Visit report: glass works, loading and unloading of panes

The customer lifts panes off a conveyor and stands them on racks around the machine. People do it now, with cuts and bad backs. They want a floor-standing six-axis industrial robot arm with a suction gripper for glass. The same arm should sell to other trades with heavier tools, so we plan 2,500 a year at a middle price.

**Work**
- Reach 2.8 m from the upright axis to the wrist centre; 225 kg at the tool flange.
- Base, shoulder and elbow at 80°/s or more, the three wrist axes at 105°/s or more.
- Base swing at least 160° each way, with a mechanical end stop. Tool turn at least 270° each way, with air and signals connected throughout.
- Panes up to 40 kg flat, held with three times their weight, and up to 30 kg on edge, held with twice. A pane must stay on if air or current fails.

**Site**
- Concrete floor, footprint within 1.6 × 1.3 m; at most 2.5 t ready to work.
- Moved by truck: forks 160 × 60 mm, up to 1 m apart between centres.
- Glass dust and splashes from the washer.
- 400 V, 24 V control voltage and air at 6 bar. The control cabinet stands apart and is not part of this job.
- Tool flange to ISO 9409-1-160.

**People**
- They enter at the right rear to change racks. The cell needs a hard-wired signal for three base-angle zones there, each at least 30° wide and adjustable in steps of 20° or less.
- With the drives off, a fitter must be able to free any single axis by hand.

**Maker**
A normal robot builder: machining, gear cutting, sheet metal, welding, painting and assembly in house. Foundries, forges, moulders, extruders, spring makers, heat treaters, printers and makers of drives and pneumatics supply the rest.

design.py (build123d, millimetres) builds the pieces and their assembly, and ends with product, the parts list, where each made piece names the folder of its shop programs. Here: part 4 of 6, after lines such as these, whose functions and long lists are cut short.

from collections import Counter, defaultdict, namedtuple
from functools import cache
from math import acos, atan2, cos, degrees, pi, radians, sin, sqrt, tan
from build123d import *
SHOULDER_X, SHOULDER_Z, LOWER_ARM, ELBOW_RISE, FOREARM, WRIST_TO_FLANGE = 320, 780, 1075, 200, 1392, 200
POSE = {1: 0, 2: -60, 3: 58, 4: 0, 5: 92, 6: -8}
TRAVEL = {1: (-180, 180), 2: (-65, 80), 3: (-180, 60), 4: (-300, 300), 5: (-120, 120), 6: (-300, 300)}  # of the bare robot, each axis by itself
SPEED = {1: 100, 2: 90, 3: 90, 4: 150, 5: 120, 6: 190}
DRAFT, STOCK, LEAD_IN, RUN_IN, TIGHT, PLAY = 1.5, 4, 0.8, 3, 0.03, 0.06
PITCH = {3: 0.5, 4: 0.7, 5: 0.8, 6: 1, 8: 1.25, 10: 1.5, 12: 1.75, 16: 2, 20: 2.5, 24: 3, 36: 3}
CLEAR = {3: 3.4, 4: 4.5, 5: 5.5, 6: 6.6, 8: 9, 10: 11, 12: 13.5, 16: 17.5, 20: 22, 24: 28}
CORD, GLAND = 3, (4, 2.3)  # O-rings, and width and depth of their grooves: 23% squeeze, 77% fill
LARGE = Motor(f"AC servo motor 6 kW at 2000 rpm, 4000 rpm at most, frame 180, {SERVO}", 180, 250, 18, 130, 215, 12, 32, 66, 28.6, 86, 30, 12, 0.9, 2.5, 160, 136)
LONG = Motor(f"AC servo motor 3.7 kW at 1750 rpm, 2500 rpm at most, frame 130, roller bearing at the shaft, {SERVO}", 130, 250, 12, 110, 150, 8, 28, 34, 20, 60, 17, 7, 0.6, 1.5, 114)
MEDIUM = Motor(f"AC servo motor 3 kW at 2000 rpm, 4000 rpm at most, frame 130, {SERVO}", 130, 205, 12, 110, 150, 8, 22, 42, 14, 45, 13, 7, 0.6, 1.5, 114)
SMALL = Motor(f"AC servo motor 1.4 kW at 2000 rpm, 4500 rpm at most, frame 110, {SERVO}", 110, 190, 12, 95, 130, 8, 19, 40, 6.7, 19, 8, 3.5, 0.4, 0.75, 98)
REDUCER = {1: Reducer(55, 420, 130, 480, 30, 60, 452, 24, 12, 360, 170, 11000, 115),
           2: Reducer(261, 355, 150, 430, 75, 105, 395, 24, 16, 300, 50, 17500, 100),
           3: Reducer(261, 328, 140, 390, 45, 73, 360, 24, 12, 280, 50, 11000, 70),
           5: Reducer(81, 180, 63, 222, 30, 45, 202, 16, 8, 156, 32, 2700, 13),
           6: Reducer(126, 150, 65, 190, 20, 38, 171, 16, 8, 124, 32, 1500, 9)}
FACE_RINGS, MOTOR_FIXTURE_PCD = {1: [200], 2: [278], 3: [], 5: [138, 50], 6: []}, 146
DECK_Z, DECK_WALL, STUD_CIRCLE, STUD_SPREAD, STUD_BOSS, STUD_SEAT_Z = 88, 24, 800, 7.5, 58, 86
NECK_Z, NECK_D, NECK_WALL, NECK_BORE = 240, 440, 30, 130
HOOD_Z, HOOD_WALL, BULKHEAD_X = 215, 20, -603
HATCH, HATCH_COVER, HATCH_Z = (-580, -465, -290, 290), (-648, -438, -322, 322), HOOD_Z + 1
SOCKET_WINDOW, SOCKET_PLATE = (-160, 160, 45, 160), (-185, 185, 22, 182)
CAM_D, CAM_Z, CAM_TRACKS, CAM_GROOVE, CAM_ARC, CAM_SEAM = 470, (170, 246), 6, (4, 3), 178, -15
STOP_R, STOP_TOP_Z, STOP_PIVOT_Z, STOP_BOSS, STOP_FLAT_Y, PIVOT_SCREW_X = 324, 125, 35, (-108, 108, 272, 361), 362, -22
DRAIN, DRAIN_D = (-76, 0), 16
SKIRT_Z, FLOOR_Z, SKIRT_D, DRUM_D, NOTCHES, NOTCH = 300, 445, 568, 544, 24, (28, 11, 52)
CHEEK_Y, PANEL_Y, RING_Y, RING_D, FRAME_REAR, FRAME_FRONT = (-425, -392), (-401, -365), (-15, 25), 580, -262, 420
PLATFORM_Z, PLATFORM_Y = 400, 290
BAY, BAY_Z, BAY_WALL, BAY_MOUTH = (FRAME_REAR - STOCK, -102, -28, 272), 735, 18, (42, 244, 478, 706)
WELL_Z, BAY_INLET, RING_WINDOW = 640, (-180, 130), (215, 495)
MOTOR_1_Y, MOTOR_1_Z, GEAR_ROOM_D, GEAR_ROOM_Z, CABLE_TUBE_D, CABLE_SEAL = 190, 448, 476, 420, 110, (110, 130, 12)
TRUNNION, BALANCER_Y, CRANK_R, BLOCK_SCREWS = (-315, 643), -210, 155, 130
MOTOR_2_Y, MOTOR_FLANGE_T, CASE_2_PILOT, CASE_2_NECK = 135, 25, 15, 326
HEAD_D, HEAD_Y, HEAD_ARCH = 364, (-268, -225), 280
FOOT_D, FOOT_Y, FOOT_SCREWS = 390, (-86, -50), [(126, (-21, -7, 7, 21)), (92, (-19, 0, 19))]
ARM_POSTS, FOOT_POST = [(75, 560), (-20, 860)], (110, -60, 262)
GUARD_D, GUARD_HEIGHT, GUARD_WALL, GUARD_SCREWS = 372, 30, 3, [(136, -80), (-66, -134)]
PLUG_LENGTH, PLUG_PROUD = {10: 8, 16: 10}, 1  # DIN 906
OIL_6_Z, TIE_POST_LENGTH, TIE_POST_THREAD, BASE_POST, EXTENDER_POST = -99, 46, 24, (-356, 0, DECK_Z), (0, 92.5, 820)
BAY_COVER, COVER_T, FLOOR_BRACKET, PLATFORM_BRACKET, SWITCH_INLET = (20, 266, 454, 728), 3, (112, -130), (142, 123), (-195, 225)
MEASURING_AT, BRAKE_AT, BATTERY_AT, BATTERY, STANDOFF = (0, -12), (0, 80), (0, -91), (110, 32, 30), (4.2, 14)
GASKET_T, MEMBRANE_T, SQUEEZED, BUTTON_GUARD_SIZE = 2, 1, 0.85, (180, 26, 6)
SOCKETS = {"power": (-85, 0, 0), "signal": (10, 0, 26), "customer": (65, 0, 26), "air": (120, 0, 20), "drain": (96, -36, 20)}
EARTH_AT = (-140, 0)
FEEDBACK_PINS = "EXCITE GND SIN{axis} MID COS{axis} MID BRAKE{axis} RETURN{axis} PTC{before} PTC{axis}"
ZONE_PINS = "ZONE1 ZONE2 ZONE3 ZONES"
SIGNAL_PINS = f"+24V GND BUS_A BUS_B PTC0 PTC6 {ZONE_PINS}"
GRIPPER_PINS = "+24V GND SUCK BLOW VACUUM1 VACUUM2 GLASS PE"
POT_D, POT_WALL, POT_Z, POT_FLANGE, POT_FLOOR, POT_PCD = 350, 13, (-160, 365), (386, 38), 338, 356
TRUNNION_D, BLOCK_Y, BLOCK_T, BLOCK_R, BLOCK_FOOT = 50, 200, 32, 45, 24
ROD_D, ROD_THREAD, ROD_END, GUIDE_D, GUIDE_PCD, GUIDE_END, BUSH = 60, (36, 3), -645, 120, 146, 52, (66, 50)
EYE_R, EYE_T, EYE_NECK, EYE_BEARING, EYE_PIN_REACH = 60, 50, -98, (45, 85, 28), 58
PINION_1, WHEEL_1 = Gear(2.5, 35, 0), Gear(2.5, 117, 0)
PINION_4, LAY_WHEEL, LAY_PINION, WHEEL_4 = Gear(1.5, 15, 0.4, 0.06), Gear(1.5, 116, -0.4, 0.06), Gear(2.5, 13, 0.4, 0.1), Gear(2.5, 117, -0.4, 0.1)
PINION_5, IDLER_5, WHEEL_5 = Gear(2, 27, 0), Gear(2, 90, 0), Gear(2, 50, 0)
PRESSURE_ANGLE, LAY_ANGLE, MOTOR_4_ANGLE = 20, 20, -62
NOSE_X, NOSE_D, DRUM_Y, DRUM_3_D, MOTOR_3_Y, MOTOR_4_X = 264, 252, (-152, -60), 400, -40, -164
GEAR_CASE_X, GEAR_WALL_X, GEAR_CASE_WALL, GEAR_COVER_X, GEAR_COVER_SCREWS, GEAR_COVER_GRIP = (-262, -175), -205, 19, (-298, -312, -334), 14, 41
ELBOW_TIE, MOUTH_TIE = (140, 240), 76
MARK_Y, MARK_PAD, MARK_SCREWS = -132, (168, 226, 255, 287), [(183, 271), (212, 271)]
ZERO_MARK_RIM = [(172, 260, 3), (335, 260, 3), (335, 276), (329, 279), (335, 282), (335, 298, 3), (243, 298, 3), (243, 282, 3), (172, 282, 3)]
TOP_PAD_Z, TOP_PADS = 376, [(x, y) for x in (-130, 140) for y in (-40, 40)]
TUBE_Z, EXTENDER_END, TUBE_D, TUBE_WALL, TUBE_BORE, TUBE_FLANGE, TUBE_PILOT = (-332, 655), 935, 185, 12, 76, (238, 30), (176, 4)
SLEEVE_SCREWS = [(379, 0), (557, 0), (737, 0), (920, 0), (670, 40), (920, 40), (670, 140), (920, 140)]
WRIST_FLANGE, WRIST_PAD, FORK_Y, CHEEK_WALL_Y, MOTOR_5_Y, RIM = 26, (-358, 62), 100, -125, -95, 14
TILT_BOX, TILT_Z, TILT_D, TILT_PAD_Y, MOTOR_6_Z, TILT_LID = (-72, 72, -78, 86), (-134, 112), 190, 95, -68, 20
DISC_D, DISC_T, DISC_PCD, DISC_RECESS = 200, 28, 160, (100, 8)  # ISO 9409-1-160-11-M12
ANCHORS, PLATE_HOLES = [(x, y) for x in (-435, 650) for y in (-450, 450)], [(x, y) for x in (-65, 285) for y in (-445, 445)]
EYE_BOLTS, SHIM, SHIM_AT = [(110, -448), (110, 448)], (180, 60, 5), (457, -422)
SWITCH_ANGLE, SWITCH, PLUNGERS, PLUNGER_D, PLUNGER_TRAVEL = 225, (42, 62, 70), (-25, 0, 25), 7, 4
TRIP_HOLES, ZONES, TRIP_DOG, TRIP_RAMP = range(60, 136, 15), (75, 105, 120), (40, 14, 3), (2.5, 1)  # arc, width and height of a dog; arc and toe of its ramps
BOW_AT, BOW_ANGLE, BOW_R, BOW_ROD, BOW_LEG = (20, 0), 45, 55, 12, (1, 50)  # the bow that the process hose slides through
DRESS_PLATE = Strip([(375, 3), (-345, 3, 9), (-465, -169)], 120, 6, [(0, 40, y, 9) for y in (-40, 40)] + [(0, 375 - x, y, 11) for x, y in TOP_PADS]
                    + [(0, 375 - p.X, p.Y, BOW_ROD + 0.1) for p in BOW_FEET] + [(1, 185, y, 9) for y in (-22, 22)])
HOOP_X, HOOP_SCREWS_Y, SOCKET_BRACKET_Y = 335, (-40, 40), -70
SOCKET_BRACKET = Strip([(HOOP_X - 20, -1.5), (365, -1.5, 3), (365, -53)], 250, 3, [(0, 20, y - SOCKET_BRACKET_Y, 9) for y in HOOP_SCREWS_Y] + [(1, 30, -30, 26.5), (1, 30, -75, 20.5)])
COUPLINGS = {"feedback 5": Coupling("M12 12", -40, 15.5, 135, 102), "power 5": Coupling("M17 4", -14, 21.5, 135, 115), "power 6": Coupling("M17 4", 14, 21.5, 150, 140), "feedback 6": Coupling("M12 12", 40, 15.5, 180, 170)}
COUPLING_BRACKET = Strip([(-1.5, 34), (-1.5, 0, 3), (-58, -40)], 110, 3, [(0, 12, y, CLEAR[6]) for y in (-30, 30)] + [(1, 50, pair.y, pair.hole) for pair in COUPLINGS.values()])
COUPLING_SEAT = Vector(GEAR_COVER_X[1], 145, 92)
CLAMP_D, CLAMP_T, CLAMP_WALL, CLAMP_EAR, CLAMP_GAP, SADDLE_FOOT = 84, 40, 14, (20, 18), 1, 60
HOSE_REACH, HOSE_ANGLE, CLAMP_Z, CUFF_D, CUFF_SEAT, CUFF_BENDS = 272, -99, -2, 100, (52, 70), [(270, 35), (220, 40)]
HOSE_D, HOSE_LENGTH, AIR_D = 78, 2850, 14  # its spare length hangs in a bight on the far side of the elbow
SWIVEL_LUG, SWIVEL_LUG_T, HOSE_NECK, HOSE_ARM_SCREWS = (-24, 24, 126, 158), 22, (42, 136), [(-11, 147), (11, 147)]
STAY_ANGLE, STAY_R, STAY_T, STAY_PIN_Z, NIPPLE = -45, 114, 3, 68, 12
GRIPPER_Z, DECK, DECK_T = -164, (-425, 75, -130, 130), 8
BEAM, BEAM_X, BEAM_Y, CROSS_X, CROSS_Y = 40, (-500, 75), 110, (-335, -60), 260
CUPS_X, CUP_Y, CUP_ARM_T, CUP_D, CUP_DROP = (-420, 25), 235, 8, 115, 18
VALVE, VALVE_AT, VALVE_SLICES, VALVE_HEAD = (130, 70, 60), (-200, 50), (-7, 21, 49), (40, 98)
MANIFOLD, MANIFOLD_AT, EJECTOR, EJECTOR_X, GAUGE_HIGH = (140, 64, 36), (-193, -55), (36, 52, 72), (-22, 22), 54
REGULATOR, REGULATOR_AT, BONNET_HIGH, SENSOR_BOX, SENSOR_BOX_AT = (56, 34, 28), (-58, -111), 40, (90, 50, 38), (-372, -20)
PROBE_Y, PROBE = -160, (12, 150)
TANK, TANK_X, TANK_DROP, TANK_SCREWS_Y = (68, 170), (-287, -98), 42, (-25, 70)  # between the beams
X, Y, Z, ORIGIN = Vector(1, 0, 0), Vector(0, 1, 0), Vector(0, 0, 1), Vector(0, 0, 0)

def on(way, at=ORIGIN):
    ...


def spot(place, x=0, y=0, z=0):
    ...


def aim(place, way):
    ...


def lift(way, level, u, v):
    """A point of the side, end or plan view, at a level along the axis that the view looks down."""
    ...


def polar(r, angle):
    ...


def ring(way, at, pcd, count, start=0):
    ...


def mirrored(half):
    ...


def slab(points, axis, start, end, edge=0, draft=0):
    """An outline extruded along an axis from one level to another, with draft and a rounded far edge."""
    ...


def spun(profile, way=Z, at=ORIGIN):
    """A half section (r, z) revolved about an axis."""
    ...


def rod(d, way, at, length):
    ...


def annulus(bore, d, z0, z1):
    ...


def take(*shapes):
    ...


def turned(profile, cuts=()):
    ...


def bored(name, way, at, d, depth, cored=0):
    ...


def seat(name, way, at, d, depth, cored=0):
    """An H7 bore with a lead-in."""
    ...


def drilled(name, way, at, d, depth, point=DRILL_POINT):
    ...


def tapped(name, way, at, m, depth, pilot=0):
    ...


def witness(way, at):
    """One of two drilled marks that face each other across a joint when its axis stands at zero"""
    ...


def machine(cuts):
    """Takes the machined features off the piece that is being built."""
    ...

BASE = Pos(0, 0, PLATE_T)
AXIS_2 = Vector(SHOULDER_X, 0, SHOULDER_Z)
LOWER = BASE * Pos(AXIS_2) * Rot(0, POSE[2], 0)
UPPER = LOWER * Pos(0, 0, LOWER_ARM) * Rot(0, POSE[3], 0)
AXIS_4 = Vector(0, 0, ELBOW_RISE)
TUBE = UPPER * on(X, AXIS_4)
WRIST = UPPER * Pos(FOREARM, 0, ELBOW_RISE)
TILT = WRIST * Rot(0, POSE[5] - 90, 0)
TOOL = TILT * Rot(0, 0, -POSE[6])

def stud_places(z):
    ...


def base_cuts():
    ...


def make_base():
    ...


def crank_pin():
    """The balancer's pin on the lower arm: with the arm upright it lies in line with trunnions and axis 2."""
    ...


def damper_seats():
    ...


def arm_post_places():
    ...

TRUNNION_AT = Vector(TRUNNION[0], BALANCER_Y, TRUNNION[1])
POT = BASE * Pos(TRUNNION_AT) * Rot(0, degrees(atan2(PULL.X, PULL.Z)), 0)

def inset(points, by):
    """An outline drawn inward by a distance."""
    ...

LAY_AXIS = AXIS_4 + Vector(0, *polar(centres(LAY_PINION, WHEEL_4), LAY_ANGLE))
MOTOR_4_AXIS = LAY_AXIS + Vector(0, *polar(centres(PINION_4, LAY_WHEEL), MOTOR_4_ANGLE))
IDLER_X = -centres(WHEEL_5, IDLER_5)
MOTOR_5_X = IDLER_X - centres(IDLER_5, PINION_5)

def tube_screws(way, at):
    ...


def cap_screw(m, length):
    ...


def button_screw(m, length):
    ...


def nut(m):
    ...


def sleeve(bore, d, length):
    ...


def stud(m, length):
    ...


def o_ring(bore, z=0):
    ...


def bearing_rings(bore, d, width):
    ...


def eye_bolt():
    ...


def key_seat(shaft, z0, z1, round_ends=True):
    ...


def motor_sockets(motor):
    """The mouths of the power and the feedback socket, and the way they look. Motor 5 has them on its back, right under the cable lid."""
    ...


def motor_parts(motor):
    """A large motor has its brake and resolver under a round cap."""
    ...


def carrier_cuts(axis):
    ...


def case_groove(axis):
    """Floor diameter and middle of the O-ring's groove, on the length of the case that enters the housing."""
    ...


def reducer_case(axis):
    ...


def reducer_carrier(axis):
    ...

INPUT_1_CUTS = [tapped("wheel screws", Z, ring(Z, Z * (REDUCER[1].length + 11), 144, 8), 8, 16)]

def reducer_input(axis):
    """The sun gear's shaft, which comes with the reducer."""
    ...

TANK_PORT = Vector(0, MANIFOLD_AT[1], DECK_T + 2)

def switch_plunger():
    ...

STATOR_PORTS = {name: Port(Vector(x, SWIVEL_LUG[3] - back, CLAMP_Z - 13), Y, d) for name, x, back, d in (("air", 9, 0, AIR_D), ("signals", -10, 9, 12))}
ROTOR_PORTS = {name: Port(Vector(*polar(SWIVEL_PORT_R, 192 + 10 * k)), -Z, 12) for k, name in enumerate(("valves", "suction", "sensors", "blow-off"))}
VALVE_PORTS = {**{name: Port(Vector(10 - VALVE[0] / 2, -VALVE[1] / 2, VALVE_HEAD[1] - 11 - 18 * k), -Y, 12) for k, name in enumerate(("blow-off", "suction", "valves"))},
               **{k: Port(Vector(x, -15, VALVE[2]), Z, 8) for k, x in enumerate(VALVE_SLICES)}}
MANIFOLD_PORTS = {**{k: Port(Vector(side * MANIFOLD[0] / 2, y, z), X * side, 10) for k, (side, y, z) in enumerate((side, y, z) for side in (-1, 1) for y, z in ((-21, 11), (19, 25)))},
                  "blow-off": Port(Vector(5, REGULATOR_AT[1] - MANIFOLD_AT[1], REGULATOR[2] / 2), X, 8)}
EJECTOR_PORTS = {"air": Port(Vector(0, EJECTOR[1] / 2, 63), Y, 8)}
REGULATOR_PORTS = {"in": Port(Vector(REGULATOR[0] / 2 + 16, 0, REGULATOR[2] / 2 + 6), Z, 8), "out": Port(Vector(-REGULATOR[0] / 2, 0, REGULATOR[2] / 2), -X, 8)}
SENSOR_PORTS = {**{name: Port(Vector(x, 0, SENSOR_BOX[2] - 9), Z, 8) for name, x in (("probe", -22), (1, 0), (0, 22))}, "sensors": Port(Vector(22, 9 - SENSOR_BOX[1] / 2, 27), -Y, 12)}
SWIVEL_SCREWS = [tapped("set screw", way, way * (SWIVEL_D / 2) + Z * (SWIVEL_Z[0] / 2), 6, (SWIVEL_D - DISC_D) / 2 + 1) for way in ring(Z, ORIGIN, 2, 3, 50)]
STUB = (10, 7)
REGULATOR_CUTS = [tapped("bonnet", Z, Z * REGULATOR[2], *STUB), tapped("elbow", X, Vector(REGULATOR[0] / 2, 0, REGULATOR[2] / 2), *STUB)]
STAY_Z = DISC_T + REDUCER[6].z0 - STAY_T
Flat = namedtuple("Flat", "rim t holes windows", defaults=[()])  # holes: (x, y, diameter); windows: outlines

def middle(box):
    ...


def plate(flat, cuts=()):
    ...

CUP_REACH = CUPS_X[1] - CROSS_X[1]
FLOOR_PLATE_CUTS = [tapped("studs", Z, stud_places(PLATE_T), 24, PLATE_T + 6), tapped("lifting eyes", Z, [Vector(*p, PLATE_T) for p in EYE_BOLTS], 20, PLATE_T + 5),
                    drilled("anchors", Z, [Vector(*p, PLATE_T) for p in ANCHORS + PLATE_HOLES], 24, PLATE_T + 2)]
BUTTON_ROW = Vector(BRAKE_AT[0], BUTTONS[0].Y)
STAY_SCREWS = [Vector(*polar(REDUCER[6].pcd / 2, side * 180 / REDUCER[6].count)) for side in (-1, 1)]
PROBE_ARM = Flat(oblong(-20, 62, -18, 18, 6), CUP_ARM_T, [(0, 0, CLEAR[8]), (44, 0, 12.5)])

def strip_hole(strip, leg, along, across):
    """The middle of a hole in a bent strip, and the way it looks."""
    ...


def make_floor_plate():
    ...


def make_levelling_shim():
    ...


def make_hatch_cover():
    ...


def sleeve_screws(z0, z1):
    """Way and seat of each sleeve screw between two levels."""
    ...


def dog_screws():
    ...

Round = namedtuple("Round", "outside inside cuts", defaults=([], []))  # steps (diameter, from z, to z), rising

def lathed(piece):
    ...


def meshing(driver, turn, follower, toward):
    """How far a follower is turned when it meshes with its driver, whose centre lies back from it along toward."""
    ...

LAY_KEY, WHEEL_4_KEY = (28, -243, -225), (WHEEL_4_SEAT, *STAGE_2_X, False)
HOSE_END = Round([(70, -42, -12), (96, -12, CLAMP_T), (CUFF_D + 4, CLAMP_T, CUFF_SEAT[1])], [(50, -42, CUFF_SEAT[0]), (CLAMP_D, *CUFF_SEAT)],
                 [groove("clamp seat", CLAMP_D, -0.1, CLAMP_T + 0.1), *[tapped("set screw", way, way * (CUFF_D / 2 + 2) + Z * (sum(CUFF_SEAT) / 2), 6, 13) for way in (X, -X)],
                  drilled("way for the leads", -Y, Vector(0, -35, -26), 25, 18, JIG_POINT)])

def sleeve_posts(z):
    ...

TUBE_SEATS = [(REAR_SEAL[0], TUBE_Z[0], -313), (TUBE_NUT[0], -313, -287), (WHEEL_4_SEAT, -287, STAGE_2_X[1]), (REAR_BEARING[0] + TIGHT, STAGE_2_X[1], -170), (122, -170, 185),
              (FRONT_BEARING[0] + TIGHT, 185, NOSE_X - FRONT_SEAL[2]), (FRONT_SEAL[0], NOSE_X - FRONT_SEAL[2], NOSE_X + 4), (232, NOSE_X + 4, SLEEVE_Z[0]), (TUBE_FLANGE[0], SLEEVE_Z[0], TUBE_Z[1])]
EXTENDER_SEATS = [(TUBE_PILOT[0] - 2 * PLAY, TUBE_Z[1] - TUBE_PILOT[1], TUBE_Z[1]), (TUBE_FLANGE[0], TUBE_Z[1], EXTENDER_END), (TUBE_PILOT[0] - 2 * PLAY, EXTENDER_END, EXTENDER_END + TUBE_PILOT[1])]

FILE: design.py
@cache
def tube_shaft_outer():
    (z0, z1), r, big = TUBE_Z, TUBE_D / 2, TUBE_FLANGE[0] / 2 + 3
    back = z1 - TUBE_FLANGE[1] - 2
    with BuildPart() as body:
        add(spun([(0, z0 - 5), (TUBE_BORE / 2, z0 - 5), (61, z0 - 3), (64, -250), (64, 176), (83, 182), (83, 243), (98, 246), (98, 261), (big, 264), (big, 392), (r, 402, 10), (r, back - 2), (big, back), (big, z1 + 2), (r - TUBE_WALL, z1 + 5), (0, z1 + 5)]))
        add(sleeve_posts(SLEEVE_SCREWS[1][0]))
    return body.part


def tube_shaft_rooms():
    wide = TUBE_D / 2 - TUBE_WALL
    return [spun([(0, TUBE_Z[0] - 80), (TUBE_BORE / 2, TUBE_Z[0] - 80), (TUBE_BORE / 2, 165, 60), (58, 205, 40), (60, 250, 40), (100, 290, 20), (100, 375, 15), (wide, 392, 15), (wide, TUBE_Z[1] + 80), (0, TUBE_Z[1] + 80)])]


def flange_back(z):
    """What is faced off behind a flange, under the screws' heads."""
    return spun(annulus(TUBE_D + 3, 2 * TUBE_D, z - TUBE_FLANGE[1] - 6, z - TUBE_FLANGE[1]))


def sleeve_threads(z0, z1):
    return [tapped("sleeve screw", way, at, 6, 12) for way, at in sleeve_screws(z0, z1)]


def tube_shaft_cuts():
    mark = Vector(*polar(1, 137))
    return [drilled("extender screws", Z, tube_screws(Z, Z * TUBE_Z[1]), CLEAR[12], TUBE_FLANGE[1] + 1), *sleeve_threads(*TUBE_Z), key_seat(*WHEEL_4_KEY),
            witness(mark, mark * (TUBE_SEATS[-2][0] / 2) + Z * (ZERO_MARK_RIM[2][0] + 3))]


def make_tube_shaft():
    with BuildPart() as shaft:
        add(tube_shaft_outer())
        add(lathed(Round(TUBE_SEATS)), mode=Mode.INTERSECT)
        take(*tube_shaft_rooms(), flange_back(TUBE_Z[1]))
        take(rod(TUBE_PILOT[0], -Z, Z * TUBE_Z[1], TUBE_PILOT[1] + 1))
        machine(tube_shaft_cuts())
    return shaft.part


@cache
def extender_outer():
    z0, z1, r, big, thick = TUBE_Z[1], EXTENDER_END, TUBE_D / 2, TUBE_FLANGE[0] / 2 + 3, TUBE_FLANGE[1]
    with BuildPart() as body:
        add(spun([(0, z0 - 9), (r - TUBE_WALL, z0 - 9), (big, z0 - 3), (big, z0 + thick), (r, z0 + thick + 8, 10), (r, z1 - thick - 6), (big, z1 - thick - 2), (big, z1 + 3), (r - TUBE_WALL, z1 + 9), (0, z1 + 9)]))
        add(sleeve_posts(SLEEVE_SCREWS[2][0]))
    return body.part


def extender_rooms():
    return [rod(TUBE_D - 2 * TUBE_WALL, Z, Z * (TUBE_Z[1] - 70), EXTENDER_END - TUBE_Z[1] + 140)]


def extender_cuts():
    return [tapped("tube screws", -Z, tube_screws(Z, Z * TUBE_Z[1]), 12, 23, 26), drilled("wrist screws", Z, tube_screws(Z, Z * EXTENDER_END), CLEAR[12], TUBE_FLANGE[1] + 1),
            tapped("tie post", Y, EXTENDER_POST, 12, TUBE_WALL + 4), *sleeve_threads(TUBE_Z[1], EXTENDER_END)]


def make_extender():
    with BuildPart() as piece:
        add(extender_outer())
        add(lathed(Round(EXTENDER_SEATS)), mode=Mode.INTERSECT)
        take(*extender_rooms(), flange_back(EXTENDER_END))
        machine(extender_cuts())
    return piece.part


# ======== Milled from plate
def half_ring(bore, centre=0, hand=1):
    """The corners of a half clamp, from one ear over its back to the other, and of its jaw on the way back."""
    r, out, ear = bore / 2, bore / 2 + CLAMP_WALL, bore / 2 + CLAMP_WALL + CLAMP_EAR[0]
    back = [(ear, CLAMP_GAP, 0), (ear, CLAMP_EAR[1], 3), (out, CLAMP_EAR[1], 7), (out, out, out - CLAMP_EAR[1] - 12)]
    jaw = [(r, CLAMP_GAP, 0), (r, r, r - CLAMP_GAP)]
    place = lambda points, side: [(side * hand * u, centre + hand * v, corner) for u, v, corner in points]
    return place(back, 1), place(back[::-1], -1) + place(jaw, -1) + place(jaw[::-1], 1)


def clamp_screws(bore, y):
    return [Vector(side * (bore / 2 + CLAMP_WALL + CLAMP_EAR[0] / 2 + 2), y, CLAMP_T / 2) for side in (-1, 1)]


def clamp_cap(bore):
    right, rest = half_ring(bore)
    return Flat(right + rest, CLAMP_T, []), [drilled("clamp screws", -Y, clamp_screws(bore, CLAMP_GAP), CLEAR[8], CLAMP_EAR[1] + 1)]


def hose_saddle():
    right, rest = half_ring(CLAMP_D)
    foot = [(side * (CLAMP_D / 2 + CLAMP_WALL), SADDLE_FOOT, 18) for side in (1, -1)]
    return Flat(right[:-1] + foot + rest[1:], CLAMP_T, []), [tapped("clamp screws", -Y, clamp_screws(CLAMP_D, CLAMP_GAP), 8, CLAMP_EAR[1] + 2),
                                                            tapped("foot screws", Y, [Vector(x, SADDLE_FOOT, CLAMP_T / 2) for x in (-22, 22)], 8, 16, 19)]


def hose_arm():
    (right, rest), (wide, root) = half_ring(CLAMP_D, HOSE_REACH, -1), HOSE_NECK
    neck = [(wide / 2, root, 3), (wide / 2, right[-1][1], 7)]
    rim = neck + rest + right + [(-u, v, r) for u, v, r in neck[::-1]]
    return Flat(rim, CLAMP_T, []), [tapped("swivel screws", -Z, HOSE_ARM_SCREWS, 8, 20), tapped("clamp screws", Y, clamp_screws(CLAMP_D, HOSE_REACH - CLAMP_GAP), 8, CLAMP_EAR[1] + 2)]


def trunnion_block():
    foot, reach = FRAME_REAR - TRUNNION[0], BLOCK_SCREWS / 2 + 17
    rim = mirrored([(-BLOCK_R, BLOCK_R, BLOCK_R - 5), (foot - BLOCK_FOOT, BLOCK_R, 7), (foot - BLOCK_FOOT, reach, 4), (foot, reach, 0)])
    return Flat(rim, BLOCK_T, []), [seat("bush", Z, Z * BLOCK_T, TRUNNION_D + 6, BLOCK_T + 0.5),
                                    drilled("screws", X, [Vector(foot, side * BLOCK_SCREWS / 2, BLOCK_T / 2) for side in (-1, 1)], CLEAR[16], BLOCK_FOOT + 1),
                                    tapped("grease nipple", -X, Vector(-BLOCK_R, 0, BLOCK_T / 2), 6, 8, BLOCK_R - TRUNNION_D / 2 + 3)]


def rod_eye():
    rim = mirrored([(EYE_NECK, 30, 0), (-EYE_R, 30, 12), (-EYE_R / 2, EYE_R, 50), (EYE_R, EYE_R, EYE_R)])
    deep = (EYE_T + EYE_BEARING[2]) / 2
    return Flat(rim, EYE_T, []), [bored("pin passage", Z, Z * EYE_T, EYE_BEARING[1] - 8, EYE_T + 0.5), seat("bearing", Z, Z * EYE_T, EYE_BEARING[1] - TIGHT, deep, EYE_BEARING[1] - 8),
                                  tapped("rod", -X, Vector(EYE_NECK, 0, EYE_T / 2), ROD_THREAD[0], 47, 52)]


def make_hose_cap():
    return plate(*clamp_cap(CLAMP_D))


def make_hose_saddle():
    return plate(*hose_saddle())


def make_hose_arm():
    return plate(*hose_arm())


def make_trunnion_block():
    return plate(*trunnion_block())


def make_rod_eye():
    return plate(*rod_eye())


# ======== Cable guard; z = 0 lies on the lower arm's foot
GUARD_PLAN = [(-100, 94, 20), (-100, -GUARD_D / 2, 70), (GUARD_D / 2, -GUARD_D / 2, GUARD_D / 2), (GUARD_D / 2, 94, 80)]


def guard_body(wall):
    """The guard's outside, or with a wall the room under it."""
    floor, top = GUARD_WALL - wall, GUARD_HEIGHT - wall
    well = [(0, floor), (8 + wall, floor, GUARD_WALL / 2 + wall), (11 + wall, top, 1.5 * GUARD_WALL - wall), (17, top), (17, GUARD_HEIGHT + 1), (0, GUARD_HEIGHT + 1)]
    with BuildPart() as body:
        add(slab(inset(GUARD_PLAN, wall), Z, 0, GUARD_HEIGHT - wall, 10 - wall, 2 * DRAFT))
        take(*[spun(well, Z, Vector(*p)) for p in GUARD_SCREWS])
    return body.part


def make_cable_guard():
    with BuildPart() as guard:
        add(guard_body(0))
        take(guard_body(GUARD_WALL), *[rod(CLEAR[6], Z, Vector(*p), GUARD_WALL) for p in GUARD_SCREWS])
    return guard.part


# ======== Places of the sub-assemblies
FLIP = Rot(180, 0, 0)
LAY_TURN = meshing(WHEEL_4, 0, LAY_PINION, LAY_ANGLE)
IDLER_TURN = meshing(WHEEL_5, 0, IDLER_5, 180)
ROTOR_TURN = {1: meshing(WHEEL_1, 0, PINION_1, 90), 2: 0, 3: 0, 4: meshing(LAY_WHEEL, LAY_TURN, PINION_4, MOTOR_4_ANGLE), 5: -meshing(IDLER_5, IDLER_TURN, PINION_5, 180), 6: 0}
MOTORS, SOCKET_TURN = {1: LARGE, 2: LARGE, 3: LARGE, 4: LONG, 5: MEDIUM, 6: SMALL}, {1: 0, 2: 180, 3: 90, 4: -90, 5: 180, 6: 90}
MOTOR_AT = {1: BASE * Pos(0, MOTOR_1_Y, MOTOR_1_Z), 2: BASE * on(Y, AXIS_2 + Y * MOTOR_2_Y), 3: UPPER * on(Y, Y * MOTOR_3_Y),
            4: UPPER * on(X, MOTOR_4_AXIS + X * MOTOR_4_X), 5: WRIST * on(Y, Vector(MOTOR_5_X, MOTOR_5_Y, 0)), 6: TILT * Pos(0, 0, MOTOR_6_Z)}
CASE_AT = {1: BASE * Pos(0, 0, NECK_Z), 2: BASE * on(Y, AXIS_2 + Y * FOOT_Y[1]), 3: UPPER * on(Y, Y * HEAD_Y[1]), 5: WRIST * on(-Y, -Y * TILT_PAD_Y), 6: TILT * Pos(0, 0, DISC_T - WRIST_TO_FLANGE)}
CARRIER_AT = {1: CASE_AT[1], 2: LOWER * on(Y, Y * FOOT_Y[1]), 3: LOWER * on(Y, Vector(0, HEAD_Y[1], LOWER_ARM)), 5: TILT * on(-Y, -Y * TILT_PAD_Y), 6: TOOL * Pos(0, 0, DISC_T - WRIST_TO_FLANGE)}
MOTOR_ON = {1: "frame", 2: "frame", 3: "upper arm", 4: "upper arm", 5: "tube", 6: "tilt"}
CARRIER_ON = {1: "base", 2: "lower arm", 3: "lower arm", 5: "tilt", 6: "tool"}
INPUT_ON = {1: "centre wheel", 2: "rotor 2", 3: "rotor 3", 5: "wheel 5", 6: "rotor 6"}
WHEEL_1_AT = CASE_AT[1] * Pos(0, 0, REDUCER[1].length + 11)
LAY = UPPER * on(X, LAY_AXIS) * Rot(0, 0, LAY_TURN)
IDLER_AT = CASE_AT[5] * Pos(IDLER_X, 0, 0)
PANEL = BASE * on(X, lift(X, BULKHEAD_X - COVER_T, *middle(SOCKET_PLATE)))
BAY_AT = BASE * on(X, lift(X, FRAME_REAR - COVER_T - SQUEEZED * GASKET_T, *middle(BAY_COVER)))
BUTTONS_AT = BAY_AT * Pos(BUTTON_ROW) * FLIP
SWITCH_AT = BASE * Rot(0, 0, SWITCH_ANGLE) * Location(Plane((SKIRT_D / 2, 0, SKIRT_Z + 27), x_dir=-Z, z_dir=X))
SWITCH_BODY_AT = SWITCH_AT * Pos(119, 0, 0) * FLIP
PLUNGERS_AT = [SWITCH_BODY_AT * Pos(-z, 0, SWITCH[0]) for z in PLUNGERS]
TRIP_DOGS = [BASE * Rot(0, 0, zone) * Pos(0, 0, sum(CAM_Z) / 2 + z) for zone, z in zip(ZONES, PLUNGERS)]
DOG_SCREWS = [dog * place for dog in TRIP_DOGS for place in dog_screws()]
PIVOT_SCREW_AT = BASE * on(Y, Vector(PIVOT_SCREW_X, STOP_FLAT_Y, STOP_PIVOT_Z))
DAMPERS = [LOWER * place for place in damper_seats()]
STOP_AT = BASE * on(-Y, Vector(0, STOP_R, STOP_PIVOT_Z))
DRAIN_AT = BASE * on(-Z, Vector(*DRAIN, NECK_Z - NECK_WALL))
GUARD_AT = LOWER * on(-Y, Y * FOOT_Y[0])
PIN_AT = LOWER * on(-Y, crank_pin() + Y * BALANCER_Y)
BLOCKS = [BASE * on(-Y, TRUNNION_AT + Y * (side * BLOCK_Y + BLOCK_T / 2)) for side in (-1, 1)]
POT_REAR = POT * Pos(0, 0, POT_Z[0]) * FLIP
DRESS = UPPER * Pos(0, 0, TOP_PAD_Z)
SOCKET_BRACKET_ON = DRESS * Pos(0, SOCKET_BRACKET_Y, 0)
MARK_AT = UPPER * on(-Y, Y * MARK_Y)
ARM_SOCKETS = [SOCKET_BRACKET_ON * on(-X, strip_hole(SOCKET_BRACKET, *hole[:3])[0] - X * (COVER_T / 2)) for hole in SOCKET_BRACKET.holes[2:]]
SADDLE_SEAT, SADDLE_IN = strip_hole(DRESS_PLATE, *DRESS_PLATE.holes[-1][:2], 0)
SADDLE = DRESS * Location(Plane(SADDLE_SEAT - SADDLE_IN * (SADDLE_FOOT + DRESS_PLATE.t / 2), x_dir=Y, z_dir=Y.cross(SADDLE_IN))) * Pos(0, 0, -CLAMP_T / 2)
FLANGE = TOOL * Pos(0, 0, -WRIST_TO_FLANGE)
SWIVEL = TILT * Pos(0, 0, -WRIST_TO_FLANGE) * Rot(0, 0, HOSE_ANGLE - 90)
STAY = TILT * Pos(0, 0, STAY_Z - WRIST_TO_FLANGE) * Rot(0, 0, STAY_ANGLE)
SET_SCREWS = [FLANGE * on(c.way, c.at[0] - c.way * 4) for c in SWIVEL_SCREWS]
HOSE_ARM = SWIVEL * Pos(0, 0, CLAMP_Z)
BOW = DRESS * Pos(*BOW_AT) * Rot(0, 0, BOW_ANGLE)
GRIPPER = FLANGE * Pos(0, 0, GRIPPER_Z)
VALVE_ON, MANIFOLD_ON, REGULATOR_ON, SENSOR_BOX_ON = [GRIPPER * Pos(*at) for at in (VALVE_AT, MANIFOLD_AT, REGULATOR_AT, SENSOR_BOX_AT)]
EJECTORS = [MANIFOLD_ON * Pos(x, 0, MANIFOLD[2]) for x in EJECTOR_X]
CROSS = GRIPPER * Pos(0, 0, -DECK_T - 2 * BEAM)
CUP_ARMS = [CROSS * Pos(x, y, 0) * Rot(0, 0, turn) for x, turn in zip(CROSS_X, (180, 0)) for y in (-CUP_Y, CUP_Y)]
CUPS = [arm * Pos(CUP_REACH, 0, -CUP_DROP) for arm in CUP_ARMS]
PROBE_AT = CROSS * Pos(CROSS_X[1], PROBE_Y, 0) * Rot(0, 0, 180)
HOSE_CAPS = [SADDLE * Rot(0, 0, 180), HOSE_ARM * Pos(0, HOSE_REACH, 0)]
HOSE_ENDS = [SADDLE * Pos(0, 0, CLAMP_T) * FLIP, HOSE_CAPS[1]]
HOSE_SCREWS = [place * on(c.way, c.at[0] - c.way * 0.8) for place in HOSE_ENDS for c in HOSE_END.cuts[1:3]]
ELBOW_BRACKET_AT = UPPER * Rot(0, ELBOW_TIE[1] - 90, 0) * on(Y, Vector(ELBOW_TIE[0], DRUM_Y[1], 0))
MOUTH_BRACKET_AT = UPPER * on(-X, AXIS_4 + Vector(GEAR_COVER_X[2], MOUTH_TIE, 0)) * Rot(0, 0, 180)
COUPLINGS_AT = UPPER * Pos(COUPLING_SEAT)
POSTS = [BASE * Pos(BASE_POST), LOWER * on(Y, FOOT_POST) * Rot(0, 0, -90), *[LOWER * on(-Y, p) * Rot(0, 0, turn) for p, turn in zip(arm_post_places(), (105, 90))],
         TUBE * on(Y, EXTENDER_POST) * Rot(0, 0, -90)]
END_AT = GRIPPER * on(X, Vector(BEAM_X[1], 0, -DECK_T - BEAM))


def rotor_at(axis):
    return MOTOR_AT[axis] * Rot(0, 0, ROTOR_TURN[axis])


def housing_at(axis):
    return MOTOR_AT[axis] * Rot(0, 0, SOCKET_TURN[axis])


def socket_at(name):
    return PANEL * Pos(*SOCKETS[name][:2]) * FLIP


# ======== The list of pieces, which the assembly fills
ORANGE, BLACK, BRIGHT = "#f2560d paint", "black paint", "aluminium"
IRON, CAST_ALLOY, STEEL, SHAFT_STEEL, GEAR_STEEL = "ductile iron", "aluminium A356", "mild steel S235", "alloy steel 42CrMo4", "case-hardening steel 16MnCr5"
STRONG_STEEL, RUBBER = "structural steel S355", dict(finish="black rubber", material="rubber NBR")
CARBON_STEEL, STAINLESS, ALLOY, PROFILE, SHEET_ALLOY = "steel C45", "stainless steel 304", "aluminium 6061-T6", "aluminium 6063-T6", "aluminium 5052-H32"
PIECES, BODIES, COUNT = {}, defaultdict(list, base=[]), Counter()


def fit(name, body, shape, places, **facts):
    PIECES[name], places = facts, places if isinstance(places, list) else [places]
    BODIES[body] += [f"{name}-{COUNT[name] + k + 1}" for k in range(len(places))]
    COUNT[name] += len(places)
    return [place * shape for place in places]


def threads(cuts):
    return [{"male": False, "d": c.d, "pitch": PITCH[c.d], "from": p, "to": p - c.way * c.depth} for c in cuts if c.kind == "tap" for p in c.at]


def thread(male, d, pitch, z0, z1, places=(ORIGIN,)):
    return [{"male": male, "d": d, "pitch": pitch, "from": p + Z * z0, "to": p + Z * z1} for p in places]


def socket_thread(d):
    return thread(True, d, 1.5, 0, -COVER_T - 22)


def made(name, body, make, places, material, finish, **facts):
    return fit(name, body, make(), places, folder=make.__name__[5:], material=material, finish=finish, **facts)


def bought(name, body, shape, places, what, **facts):
    return fit(name, body, shape, places, bought=what, **facts)


def each(place, way, points, rise=0):
    return [place * on(way, Vector(p) + way * rise) for p in points]


def screws(name, body, m, length, places, button=False, finish="zinc steel"):
    return bought(name, body, (button_screw if button else cap_screw)(m, length), places, f"{'ISO7380' if button else 'ISO4762'} M{m}x{length}", finish=finish)


def case_screws(axis, way, rise=0):
    r = REDUCER[axis]
    return each(CASE_AT[axis], way, ring(Z, Z * (r.z1 if way == Z else r.z0), r.pcd, r.count, 180 / r.count), rise)


def case_6_screws():
    """Two of them also hold the swivel's stay."""
    on_stay = lambda place: any((spot(place) - spot(STAY, p.X, p.Y, STAY_T)).length < 1 for p in STAY_SCREWS)
    return [place * Pos(0, 0, STAY_T * on_stay(place)) for place in case_screws(6, -Z)]


def motor(name, axes, part):
    kind = MOTORS[axes[0]]
    share, finish = {"housing": (0.25, ORANGE), "stator": (0.4, "copper"), "rotor": (0.22, "steel"), "brake": (0.12, "blackened steel"), "resolver": (0.01, "brass")}.get(part, (0, None))
    facts = dict(finish=finish, material="steel", grams=round(1000 * kind.kg * share)) if share else RUBBER
    return [copy for axis in axes for copy in bought(name, f"rotor {axis}" if part == "rotor" else MOTOR_ON[axis], motor_parts(kind)[part],
                                                     rotor_at(axis) if part == "rotor" else housing_at(axis), kind.name, **facts)]


def reducer_name(axis):
    r = REDUCER[axis]
    return f"cycloidal reducer {r.ratio}:1 with main bearings and their oil seal, flange {r.flange}, {r.peak} N m peak"


def reducer_seal(name, axis, part):
    """The O-ring round the case, one in the carrier's face, or the cap in the carrier's bore."""
    if part == "case":
        return bought(name, MOTOR_ON[axis], o_ring(case_groove(axis)[0] + GLAND[1] - CORD, case_groove(axis)[1]), CASE_AT[axis], reducer_name(axis), **RUBBER)
    r = REDUCER[axis].bore / 2 + 0.15
    shape = turned([(0, 1), (r, 1), (r, 8), (r - 2, 8), (r - 2, 3), (0, 3)]) if part == "cap" else o_ring(FACE_RINGS[axis][part], GLAND[1] / 2)
    return bought(name, CARRIER_ON[axis], shape, CARRIER_AT[axis], reducer_name(axis), **RUBBER)


def reducer(name, axis, part):
    r, what = REDUCER[axis], reducer_name(axis)
    body, make, place, share, cuts = {"case": (MOTOR_ON, reducer_case, CASE_AT, 0.335, []), "carrier": (CARRIER_ON, reducer_carrier, CARRIER_AT, 0.65, carrier_cuts(axis)),
                                      "input": (INPUT_ON, reducer_input, CASE_AT, 0.015, INPUT_1_CUTS * (axis == 1))}[part]
    return bought(name, body[axis], make(axis), place[axis], what, finish=ORANGE if part == "case" else "steel", material="steel", grams=round(1000 * r.kg * share), threads=threads(cuts))


def bearing(name, body, sizes, places, what):
    return bought(name, body, bearing_rings(*sizes)[name.endswith("outer ring")], places, what, finish="steel", material="bearing steel 100Cr6")


def every(*names):
    return [f"{name}-{k + 1}" for name in names for k in range(COUNT[name])]


def motor_copy(axis, part):
    size, number = ("Large", axis) if axis < 4 else (("Long", "Medium", "Small")[axis - 4], 1)
    return f"{size} motor {part}-{number}"


def whole_motor(axis):
    return [motor_copy(axis, part) for part in ("housing", "stator", "rotor", "brake", "resolver", "O-ring")]


def whole_reducer(axis):
    return every(*[name for name in COUNT if name.startswith(f"Reducer {axis}")])


def rings(name, number=1):
    return [f"{name} inner ring-{number}", f"{name} outer ring-{number}"]


def put(what, place=None, way=Z, travel=60):
    copies = what if isinstance(what, list) else every(what) if what in COUNT else [what]
    return {"put": copies} if place is None else {"put": copies, "from": aim(place, way), "travel": travel}


def led(copies, place, *moves):
    return {"put": copies, "path": [aim(place, move) for move in moves]}


def from_the_sides(name, place, draw, first, other=-Y):
    """A circle of screws behind a flange: the first so many come from +y, the rest from another side."""
    return [led(copies, place, draw, side * 250) for copies, side in ((every(name)[:first], Y), (every(name)[first:], other))]


def group(name, *steps):
    return {"group": name, "steps": list(steps)}


def hinge(name, parent, child, place, way=Z, **more):
    return {"name": name, "type": "hinge", "on": parent, "moves": child, "at": spot(place), "axis": aim(place, way), **more}


def robot_axis(axis, parent, child, place, way):
    return hinge(f"axis {axis}", parent, child, place, way, range=[end - POSE[axis] for end in TRAVEL[axis]])


def mesh(follows, drive, follower, driver, copies):
    return {"follows": follows, "drive": drive, "ratio": -driver.teeth / follower.teeth, "between": copies}


def drive(axis, ratio, efficiency):
    m, limit = MOTORS[axis], REDUCER[axis].peak if axis in REDUCER else 2200
    return {"joint": f"axis {axis}", "by": [motor_copy(axis, "stator"), motor_copy(axis, "rotor")], "rated": round(m.rated * ratio * efficiency, -1),
            "peak": min(round(m.peak * ratio * efficiency, -1), limit), "speed": SPEED[axis], "brake": True}


def pose(seconds, *angles):
    return {"move": {f"axis {axis}": angle - POSE[axis] for axis, angle in enumerate(angles, 1)}, "seconds": seconds}


# ======== Wiring
COLOURS = "white brown green yellow grey pink blue red black violet orange white".split()
HOSE_BORE = {6: 4, 8: 6, 10: 8, 12: 9, 14: 10}


def end(copy, by, place, at=ORIGIN, out=Z, **more):
    return {"on": copy, "by": by, "at": spot(place, *at), "out": aim(place, out), **more}


def hold(place, at, along, **how):
    return {"at": spot(place, *at), "along": aim(place, Vector(along).normalized()), **how}


def past(place, *points):
    return [spot(place, *p) for p in points]


def cable(kind, start, finish, nets, amps, first_pin=1, colours=COLOURS):
    return {"kind": kind, "from": start, "to": finish, "cores": [[net, str(first_pin + k), str(1 + k), colours[k], amps * (net != "PE")] for k, net in enumerate(nets.split())]}


def hose(start, finish, d, colour="blue"):
    return {"kind": f"{colour} PU hose {d}x{HOSE_BORE[d]}", "d": d, "from": start, "to": finish}


def tied(*via):
    return {"via": list(via), "cover": "ties"}


def sleeved(*via):
    return {"via": list(via), "cover": "braid"}


def header(board, reference):
    return {"board": f"{board} board-1", "ref": reference, "keyed": "numbered, and cut to reach its own socket"}


def motor_ends(axis):
    """Motors 3 and 5 take angled plugs, and motor 6 plugs that latch when a finger pushes them down the journal."""
    (mouths, out), kind = motor_sockets(MOTORS[axis]), MOTORS[axis]
    plugs = {LARGE: ("M23 4", "M12 12"), SMALL: ("push-pull 4", "push-pull 10")}.get(kind, ("M17 4", "M12 12"))
    more = {3: {"exit": aim(UPPER, Vector(-1, -1, 0).normalized())}, 5: {"exit": aim(housing_at(axis), X)}, 6: {"mm2": 1}}.get(axis, {})
    return {f"{what} {axis}": end(motor_copy(axis, "housing"), by, housing_at(axis), at, out, keyed="labelled with its axis", **more) for what, by, at in zip(("power", "feedback"), plugs, mouths)}


def motor_cables(axis, power, first_pin, board):
    kind = MOTORS[axis]
    return [cable(f"4x{kind.mm2} screened robot cable", power, f"power {axis}", f"U{axis} V{axis} W{axis} PE", kind.amps, first_pin, ("brown", "black", "grey", "green-yellow")),
            cable(f"10x{0.14 if kind == SMALL else 0.25} screened robot cable", board, f"feedback {axis}", FEEDBACK_PINS.format(axis=axis, before=axis - 1), kind.brake_amps)]


def coupling(name, out, **more):
    """One half of a plug pair on the gear cover, where the wrist's harness parts from the robot's; the robot's half sits in the bracket."""
    by, y, *_ = COUPLINGS[name]
    at, way = strip_hole(COUPLING_BRACKET, *COUPLING_BRACKET.holes[-1][:2], y)
    return {"by": by, "at": spot(COUPLINGS_AT, *(at - way * 14)), "out": aim(COUPLINGS_AT, way * out), "body": "upper arm", "keyed": "labelled with its axis", **more}


def post_hold(number, across):
    return hold(POSTS[number - 1], -Z * (TIE_POST_LENGTH + across / 2), X, tie=f"Tie post-{number}")


def wrist_harness():
    """It is plugged in and tied on the bench, through the extender's open end, and its tail is drawn through the tube as the wrist goes on."""
    return {"name": "Wrist", "after": every("Tie post")[-1],
            "ends": {**motor_ends(5), **motor_ends(6), **{f"{name} in": coupling(name, -1, mates=f"Robot.{name}", after="@sockets") for name in COUPLINGS}},
            "holds": {"extender": post_hold(5, 18), "mouth": hold(UPPER, (GEAR_COVER_X[2] - 35, 2, ELBOW_RISE), X, tie="Mouth bracket-1", after="@wrist"),
                      "fan": hold(UPPER, (-432, 58, 176), (-0.1, 0.9, -0.4))},
            "runs": [*[[f"{name} in", pair.to_mouth, "fan"] for name, pair in COUPLINGS.items()], sleeved("fan", 102, "mouth"), ["mouth", 1275, "extender"],
                     *[["extender", 415, *past(WRIST, (-420, 45, z), (-335, 95, z)), socket] for socket, z in (("power 5", -19), ("feedback 5", 19))],
                     *[["extender", 680, *past(WRIST, (-420, 45, z), (-335, 100, z), (-280, 155, z), (-80, 162, z), (-10, 150, z)), socket] for socket, z in (("power 6", 6), ("feedback 6", -6))]],
            "cables": [c for axis in (5, 6) for c in motor_cables(axis, f"power {axis} in", 1, f"feedback {axis} in")]}

def robot_harness():
    """From the sockets in the base to motors 1 to 4, the boards and the elbow."""
    tail, ends, cables = -Z * (COVER_T + 22), {name: coupling(name, 1, mates=f"Wrist.{name} in") for name in COUPLINGS}, []
    for axis in MOTORS:
        ends |= {**(motor_ends(axis) if axis < 5 else {}), f"board {axis}": header("Measuring", f"J{axis}")}
        cables += motor_cables(axis, "power", 4 * axis - 3, f"board {axis}")
    return {
        "name": "Robot", "after": "@sockets",
        "ends": {**ends, "power": end("Power socket-1", "heavy-duty 33", socket_at("power"), tail, -Z, row=Z, amps=16), "signal": end("Signal socket-1", "M23 12", socket_at("signal"), tail, -Z, keyed="insert coded N"),
                 "customer": end("Signal socket-2", "M23 12", socket_at("customer"), tail, -Z, keyed="insert coded X"), "air": end("Air union-1", "fitting", socket_at("air"), tail, -Z),
                 "bus": header("Measuring", "J7"), "brakes": header("Brake", "J1"), "earth": end("Earth screw-1", "ring M6", PANEL, (*EARTH_AT, COVER_T), Y, row=X),
                 "elbow socket": end("Signal socket-3", "M23 12", ARM_SOCKETS[0], Z * 26), "elbow air": end("Air union-2", "fitting", ARM_SOCKETS[1], Z * 26)},
        "holds": {"base": post_hold(1, 32), "foot": post_hold(2, 31), "arm": post_hold(3, 31), "head": post_hold(4, 23),
                  "floor": hold(BASE, (160, -130, 517), X, tie="Frame bracket-1"), "fork": hold(BASE, (290, -130, 516), X, tie="Frame bracket-1"),
                  "window": hold(BASE, (220.5, 123, 507), Y, tie="Cable bracket-1"), "bay": hold(BASE, (*BAY_INLET, BAY_Z - BAY_WALL / 2), -Z, by="Bay grommet-1"),
                  "elbow": hold(ELBOW_BRACKET_AT, (111.5, 0, 62), -Y, tie="Cable bracket-2"), "fan": hold(UPPER, (-260, 74, -52), (-0.1, 1, 0.2)),
                  "pair 3": hold(UPPER, (-135, 112, -128), (1, -0.1, -0.2)), "pair 4": hold(UPPER, (-135, 190, -30), (0.6, 0.2, 0.8))},
        "runs": [
            tied("power", 215, "base"), *[[socket, length, "base"] for socket, length in (("signal", 185), ("customer", 200), ("air", 280))], ["power", 145, "earth"],
            ["base", 990, *past(BASE, (-150, 0, 40), (-25, 0, 130), (0, 0, 260), (0, 0, 440), (35, -65, 535)), "floor", 131, "fork"],
            tied("floor", 335, *past(BASE, (205, -85, 497), (212, 0, 488)), "window"),
            ["window", 295, *past(BASE, (270, 190, 560), (240, 170, 640)), "power 1"], ["window", 325, *past(BASE, (250, 225, 560), (215, 215, 642)), "feedback 1"],
            ["window", 660, *past(BASE, (170, 330, 560), (50, 345, 720), (90, 337, 795)), "power 2"], ["window", 715, *past(BASE, (190, 320, 570), (100, 335, 690), (125, 335, 750)), "feedback 2"],
            tied("window", 950, *past(BASE, (210, 240, 550), (120, 310, 595), (-30, 315, 670), (-125, 275, 820), (-165, 190, 865), (-180, 135, 805)), "bay"),
            *[["bay", length, socket] for socket, length in (("bus", 220), ("brakes", 140), *[(f"board {axis}", 190) for axis in MOTORS])],
            ["fork", 760, *past(BASE, (385, -185, 575), (410, -235, 680), (345, -225, 810)), *past(LOWER, (75, -175, 120)), "foot"],
            tied("foot", 390, *past(LOWER, (90, -215, 410)), "arm"), ["arm", 330, "head"],
            {"via": ["head", 1120, *past(UPPER, (-40, -330, -45), (-215, -310, 40), (-160, -270, 230), (70, -160, 360)), "elbow socket"], "cover": "conduit 17"},
            {"via": ["head", 1000, *past(UPPER, (20, -310, -110), (-110, -305, 0), (-20, -265, 215), (170, -165, 325)), "elbow air"], "cover": "conduit 17"},
            ["arm", 950, *past(LOWER, (-10, -290, 710), (-25, -215, 755), (-110, -60, 790), (-260, 0, 980)), "elbow"],
            sleeved("elbow", 122, "fan"), sleeved("fan", 165, "pair 3"), ["pair 3", 165, "power 3"], ["pair 3", 125, "feedback 3"],
            sleeved("fan", 185, "pair 4"), ["pair 4", 78, "power 4"], ["pair 4", 95, "feedback 4"],
            *[["fan", pair.to_elbow, name] for name, pair in COUPLINGS.items()],
        ],
        "wires": [["PE", "power.33", "earth.1", "2.5 mm2 green-yellow"]],
        "cables": cables + [cable("10x0.25 screened robot cable", "signal", "bus", SIGNAL_PINS, 0.3), cable("4x0.75 robot cable", "power", "brakes", "RELEASE +24V GND GND", 4.3, 25),
                            cable("8x0.25 robot cable", "customer", "elbow socket", GRIPPER_PINS, 0.4), hose("air", "elbow air", 10)]}


def small_harnesses():
    """The link between the boards, the leads of battery and position switch, and the drain hose of gearbox 1."""
    link = " ".join([f"BRAKE{axis}" for axis in MOTORS] + [f"GND>RETURN{axis}" for axis in MOTORS])
    return [{"name": "Brake link", "after": "Battery screw-1", "ends": {"a": header("Brake", "J2"), "b": header("Measuring", "J9")}, "runs": [["a", 100, "b"]],
             "wires": [[net, f"a.{k + 1}", f"b.{k + 1}", "AWG24 " + ("red" if k < 6 else "black"), 0.9] for k, net in enumerate(link.split())]},
            {"name": "Battery lead", "after": "Battery screw-1", "ends": {"a": end("Battery-1", "lead", BAY_AT, (BATTERY_AT[0] - 30, BATTERY_AT[1], COVER_T + BATTERY[2])), "b": header("Measuring", "J8")},
             "runs": [["a", 75, "b"]], "wires": [["BATTERY", "a.1", "b.1", "AWG22 red", 0.1], ["GND", "a.2", "b.2", "AWG22 black", 0.1]]},
            {"name": "Switch lead", "after": "@sockets", "ends": {"a": end("Position switch-1", "lead", SWITCH_AT, (100, -SWITCH[1] / 2, -15), -Y), "b": {**header("Measuring", "J10"), "fitted_in_place": True}},
             "holds": {"gland": hold(BASE, (*SWITCH_INLET, PLATFORM_Z - 8), Z, by="Switch gland-1")},
             "runs": [["a", 500, *past(BASE, (-265, -70, 265), (-282, 37, 300), (-275, 130, 345)), "gland", 200, "b"]], "cables": [cable("4x0.25 cable", "a", "b", ZONE_PINS, 0.05)]},
            {"name": "Oil drain", "after": "@sockets", "ends": {"a": end("Drain fitting-1", "fitting", DRAIN_AT, Z * 28), "b": end("Drain union-1", "fitting", socket_at("drain"), -Z * (COVER_T + 22), -Z)},
             "runs": [["a", 620, *past(BASE, (-110, 50, 95), (-250, 90, 45), (-420, 96, 48)), "b"]], "cables": [hose("a", "b", 10, "black")]}]


def port_end(copy, place, port, by="fitting", **more):
    return end(copy, by, place, port.at + port.way * NIPPLE, port.way, **more)


def process_harness():
    """Signals and air from the elbow to the swivel, along the upper arm in the thick hose. As axes 4 and 5 move, they draw it from its bight through bow and hoop."""
    radius, angle = CUFF_BENDS[0]
    mouth = Pos(radius, 0, CUFF_SEAT[1] + 5) * Rot(0, angle - 2, 0) * Pos(-radius, 0, 0)
    bight = past(UPPER, (-325, 175, 485), (-320, 435, 585), (-210, 580, 560), (-50, 405, 565), (-30, 145, 440), (*BOW_AT, 440))
    along = past(UPPER, (150, -110, 450), (HOOP_X, -140, 440), (620, -220, 305), (900, -260, 220), (1130, -270, 230), (1290, -265, 220))
    return {"name": "Process hose",
            "ends": {"socket": end("Signal socket-3", "lead", ARM_SOCKETS[0], -Z * (COVER_T + 22), -Z), "union": end("Air union-2", "fitting", ARM_SOCKETS[1], -Z * (COVER_T + 22), -Z),
                     "signals": port_end("Swivel stator-1", SWIVEL, STATOR_PORTS["signals"], "M12 8"), "air": port_end("Swivel stator-1", SWIVEL, STATOR_PORTS["air"])},
            "holds": {"hoop": hold(DRESS, (HOOP_X, 160, -2), -X, tie="Hoop-1"), "rear": hold(HOSE_ENDS[0] * mouth, ORIGIN, Z, by="Rear cuff-1"),
                      "front": hold(HOSE_ENDS[1], Z * (sum(CUFF_SEAT) / 2), -Z, by="Hose cuff-1")},
            "runs": [*[[socket, length, *past(UPPER, (x, -50, 375), (x, 100, 385)), "hoop"] for socket, length, x in (("socket", 375, 440), ("union", 440, 460))],
                     ["hoop", 1980, *past(UPPER, (250, 230, 300), (350, 290, 80), (330, 290, -90), (0, 280, -170), (-450, 100, -130), (-590, 0, 40)), spot(HOSE_ENDS[0]), "rear"],
                     {"via": ["rear", HOSE_LENGTH, *bight, *along, "front"], "cover": f"sleeve {HOSE_D - 1}"},
                     *[["front", length, *past(HOSE_ENDS[1], (x, 10, 40), (x, -30, -23)), socket] for socket, length, x in (("signals", 139, -6), ("air", 172, 5))]],
            "cables": [cable("8x0.25 robot cable", "socket", "signals", GRIPPER_PINS, 0.4), hose("union", "air", AIR_D, "orange")]}


def link(name, start, finish, length, lead, *points):
    """One hose or cable between two of the gripper's units, led past points over the deck."""
    return {"name": name, "ends": {"a": start, "b": finish}, "runs": [["a", length, *past(GRIPPER, *points), "b"]], "cables": [lead]}


def swivel_leads():
    """Four leads hang side by side from the swivel's inner ring, in a loop round the ejectors."""
    rotor = lambda name, *by, **more: port_end("Swivel rotor-1", FLANGE, ROTOR_PORTS[name], *by, **more)
    valve = lambda name, *by: port_end("Valve terminal-1", VALVE_ON, VALVE_PORTS[name], *by)
    loop = lambda out: [(-138 + out / 2, -125 - out / 2, 62 - out / 2), (-205, -160 - out / 3, 38 - out), (-258 - out, -125 - out / 3, 55), (-258 - out / 3, -60, 58 + out)]
    return [link("Valve lead", rotor("valves", "M12 4", keyed="labelled"), valve("valves", "M12 4"), 315, cable("4x0.75 cable", "a", "b", "SUCK BLOW GND PE", 0.2), *loop(0)),
            link("Suction air", rotor("suction"), valve("suction"), 405, hose("a", "b", 12, "orange"), *loop(10)),
            link("Sensor lead", rotor("sensors", "M12 5", keyed="labelled"), port_end("Sensor box-1", SENSOR_BOX_ON, SENSOR_PORTS["sensors"], "M12 5"), 385,
                 cable("5x0.5 orange cable", "a", "b", "+24V GND VACUUM1 VACUUM2 GLASS", 0.2), *loop(20)[:2], (-290, -160, 22)),
            link("Blow-off air", rotor("blow-off"), valve("blow-off"), 445, hose("a", "b", 12, "black"), *loop(30))]


def gripper_harnesses():
    valve = lambda k: port_end("Valve terminal-1", VALVE_ON, VALVE_PORTS[k])
    manifold = lambda k: port_end("Ejector manifold-1", MANIFOLD_ON, MANIFOLD_PORTS[k])
    sensor = lambda k: port_end("Sensor box-1", SENSOR_BOX_ON, SENSOR_PORTS[k], "M8 3", keyed="labelled")
    made_up = [link("Regulator hose", valve(2), port_end("Regulator elbow-1", REGULATOR_ON, REGULATOR_PORTS["in"]), 250, hose("a", "b", 8), (-100, 0, 100), (-45, -62, 80)),
               link("Blow-off hose", port_end("Regulator body-1", REGULATOR_ON, REGULATOR_PORTS["out"]), manifold("blow-off"), 78, hose("a", "b", 8)),
               link("Probe lead", end("Glass probe-1", "lead", PROBE_AT, (*PROBE_ARM.holes[1][:2], PROBE[1] / 2)), sensor("probe"), 380, cable("3x0.25 cable", "a", "b", "+24V GLASS GND", 0.1),
                    (-160, -127, 5), (-300, -123, 5), (-370, -80, 60))]
    for k, (pump, side) in enumerate(zip(EJECTORS, (-1, 1))):
        copy = f"Ejector-{k + 1}"
        made_up += [link(f"Ejector hose {k + 1}", valve(k), port_end(copy, pump, EJECTOR_PORTS["air"]), 71, hose("a", "b", 8)),
                    link(f"Tank hose {k + 1}", end(copy, "fitting", pump, (side * EJECTOR[0] / 2, 0, 16), X * side), end(f"Vacuum tank-{k + 1}", "fitting", GRIPPER * Pos(TANK_X[k], 0, -DECK_T), TANK_PORT), 85, hose("a", "b", 6)),
                    link(f"Vacuum switch lead {k + 1}", end(copy, "lead", pump, (0, EJECTOR[1] / 2, 14 + 10 * k), Y), sensor(k), 182 + 65 * k, cable("3x0.25 grey cable", "a", "b", f"+24V VACUUM{k + 1} GND", 0.05),
                         (-260, 6 * k, 50 + 8 * k), (-320, 6 * k, 80 + 8 * k))]
    ways = [(250, "white", [(-330, -98, 8), (-400, -150, 8)]), (355, "blue", [(-308, -15, 22), (-320, 45, 14), (-385, 150, 10)]),
            (262, "white", [(-60, -84, 7), (0, -86, 7), (46, -125, 8)]), (460, "blue", [(-60, -48, 24), (10, -64, 22), (62, -10, 22), (48, 110, 14)])]
    return made_up + [link(f"Vacuum hose {k + 1}", manifold(k), end(f"Cup stem-{k + 1}", "fitting", CUPS[k], Z * 70), length, hose("a", "b", 10, colour), *points) for k, (length, colour, points) in enumerate(ways)]


if __name__ == "__main__":
    steel, painted = dict(finish="zinc steel", material="steel"), dict(finish=ORANGE)
    plug = dict(what="taper screw plug DIN 906 M16, coated with sealant", finish=ORANGE, material="steel", threads=thread(True, 16, PITCH[16], 0, PLUG_PROUD - PLUG_LENGTH[16]))
    small_plug = dict(what="taper screw plug DIN 906 M10, coated with sealant", finish=ORANGE, material="steel", threads=thread(True, 10, PITCH[10], 0, PLUG_PROUD - PLUG_LENGTH[10]))
    post = dict(material=STEEL, finish=ORANGE, threads=thread(True, 12, PITCH[12], -TIE_POST_THREAD, -4))
    tee = dict(what="slot nut M8 for slot 8", **steel, threads=thread(False, 8, PITCH[8], -1, -11))
    swivel = dict(what="through-bore rotary union with slip ring and its own bearing, bore 200, 1 air passage 10 bar, 8 rings 24 V 2 A", finish=BRIGHT, material="aluminium")
    ejectors = "two vacuum ejectors on a manifold, 6 bar, each with non-return valves for vacuum and blow-off, vacuum switch 24 V, gauge and silencer"
    stub = thread(True, STUB[0], PITCH[STUB[0]], 0, 1 - STUB[1])
    elbow_stub = [{**stub[0], "from": list(REGULATOR_CUTS[1].at[0]), "to": list(REGULATOR_CUTS[1].at[0] + X * (1 - STUB[1]))}]
    regulator = "pressure regulator G1/8, 0.5 to 3 bar, with push-in fittings"
    limit_switch, plunger = "multiple limit switch, 3 sprung ball plungers of 4 mm travel, 24 V 2 A", switch_plunger()
    assembly = Compound(children=[
        *made("Floor plate", "base", make_floor_plate, Location(), STEEL, BLACK, threads=threads(FLOOR_PLATE_CUTS)),  # Floor plate
        *made("Levelling shim", "base", make_levelling_shim, BASE * Pos(*SHIM_AT), STEEL, "zinc steel"),  # Levelling shim
        *bought("Anchor", "base", stud(20, 70), [Pos(*p, 70) for p in ANCHORS], "ROD M20x70"),  # Anchor
        *bought("Anchor nut", "base", nut(20), each(BASE, Z, ANCHORS), "ISO4032 M20"),  # Anchor nut
        *bought("Lifting eye", "base", eye_bolt(), each(BASE, Z, EYE_BOLTS), "eye bolt DIN 580 M20", finish=BLACK, material="steel", threads=thread(True, 20, PITCH[20], 0, -30)),  # Lifting eye
        *bought("Base stud", "base", stud(24, 195), each(BASE, Z, stud_places(162)), "ROD M24x195"),  # Base stud
        *bought("Base washer", "base", sleeve(25, 44, 4), each(BASE, Z, stud_places(STUD_SEAT_Z)), "ISO7089 M24"),  # Base washer
        *bought("Base nut", "base", nut(24), each(BASE, Z, stud_places(STUD_SEAT_Z + 4)), "ISO4032 M24"),  # Base nut
        *bought("Base lock nut", "base", nut(24), each(BASE, Z, stud_places(STUD_SEAT_Z + 25.5)), "ISO4032 M24"),  # Base lock nut
        *made("Base", "base", make_base, BASE, IRON, ORANGE, threads=threads(base_cuts()[-1:])),  # Base
        *made("Hatch cover", "base", make_hatch_cover, BASE * Pos(*middle(HATCH_COVER), HATCH_Z), STAINLESS, "stainless steel"),  # Hatch cover
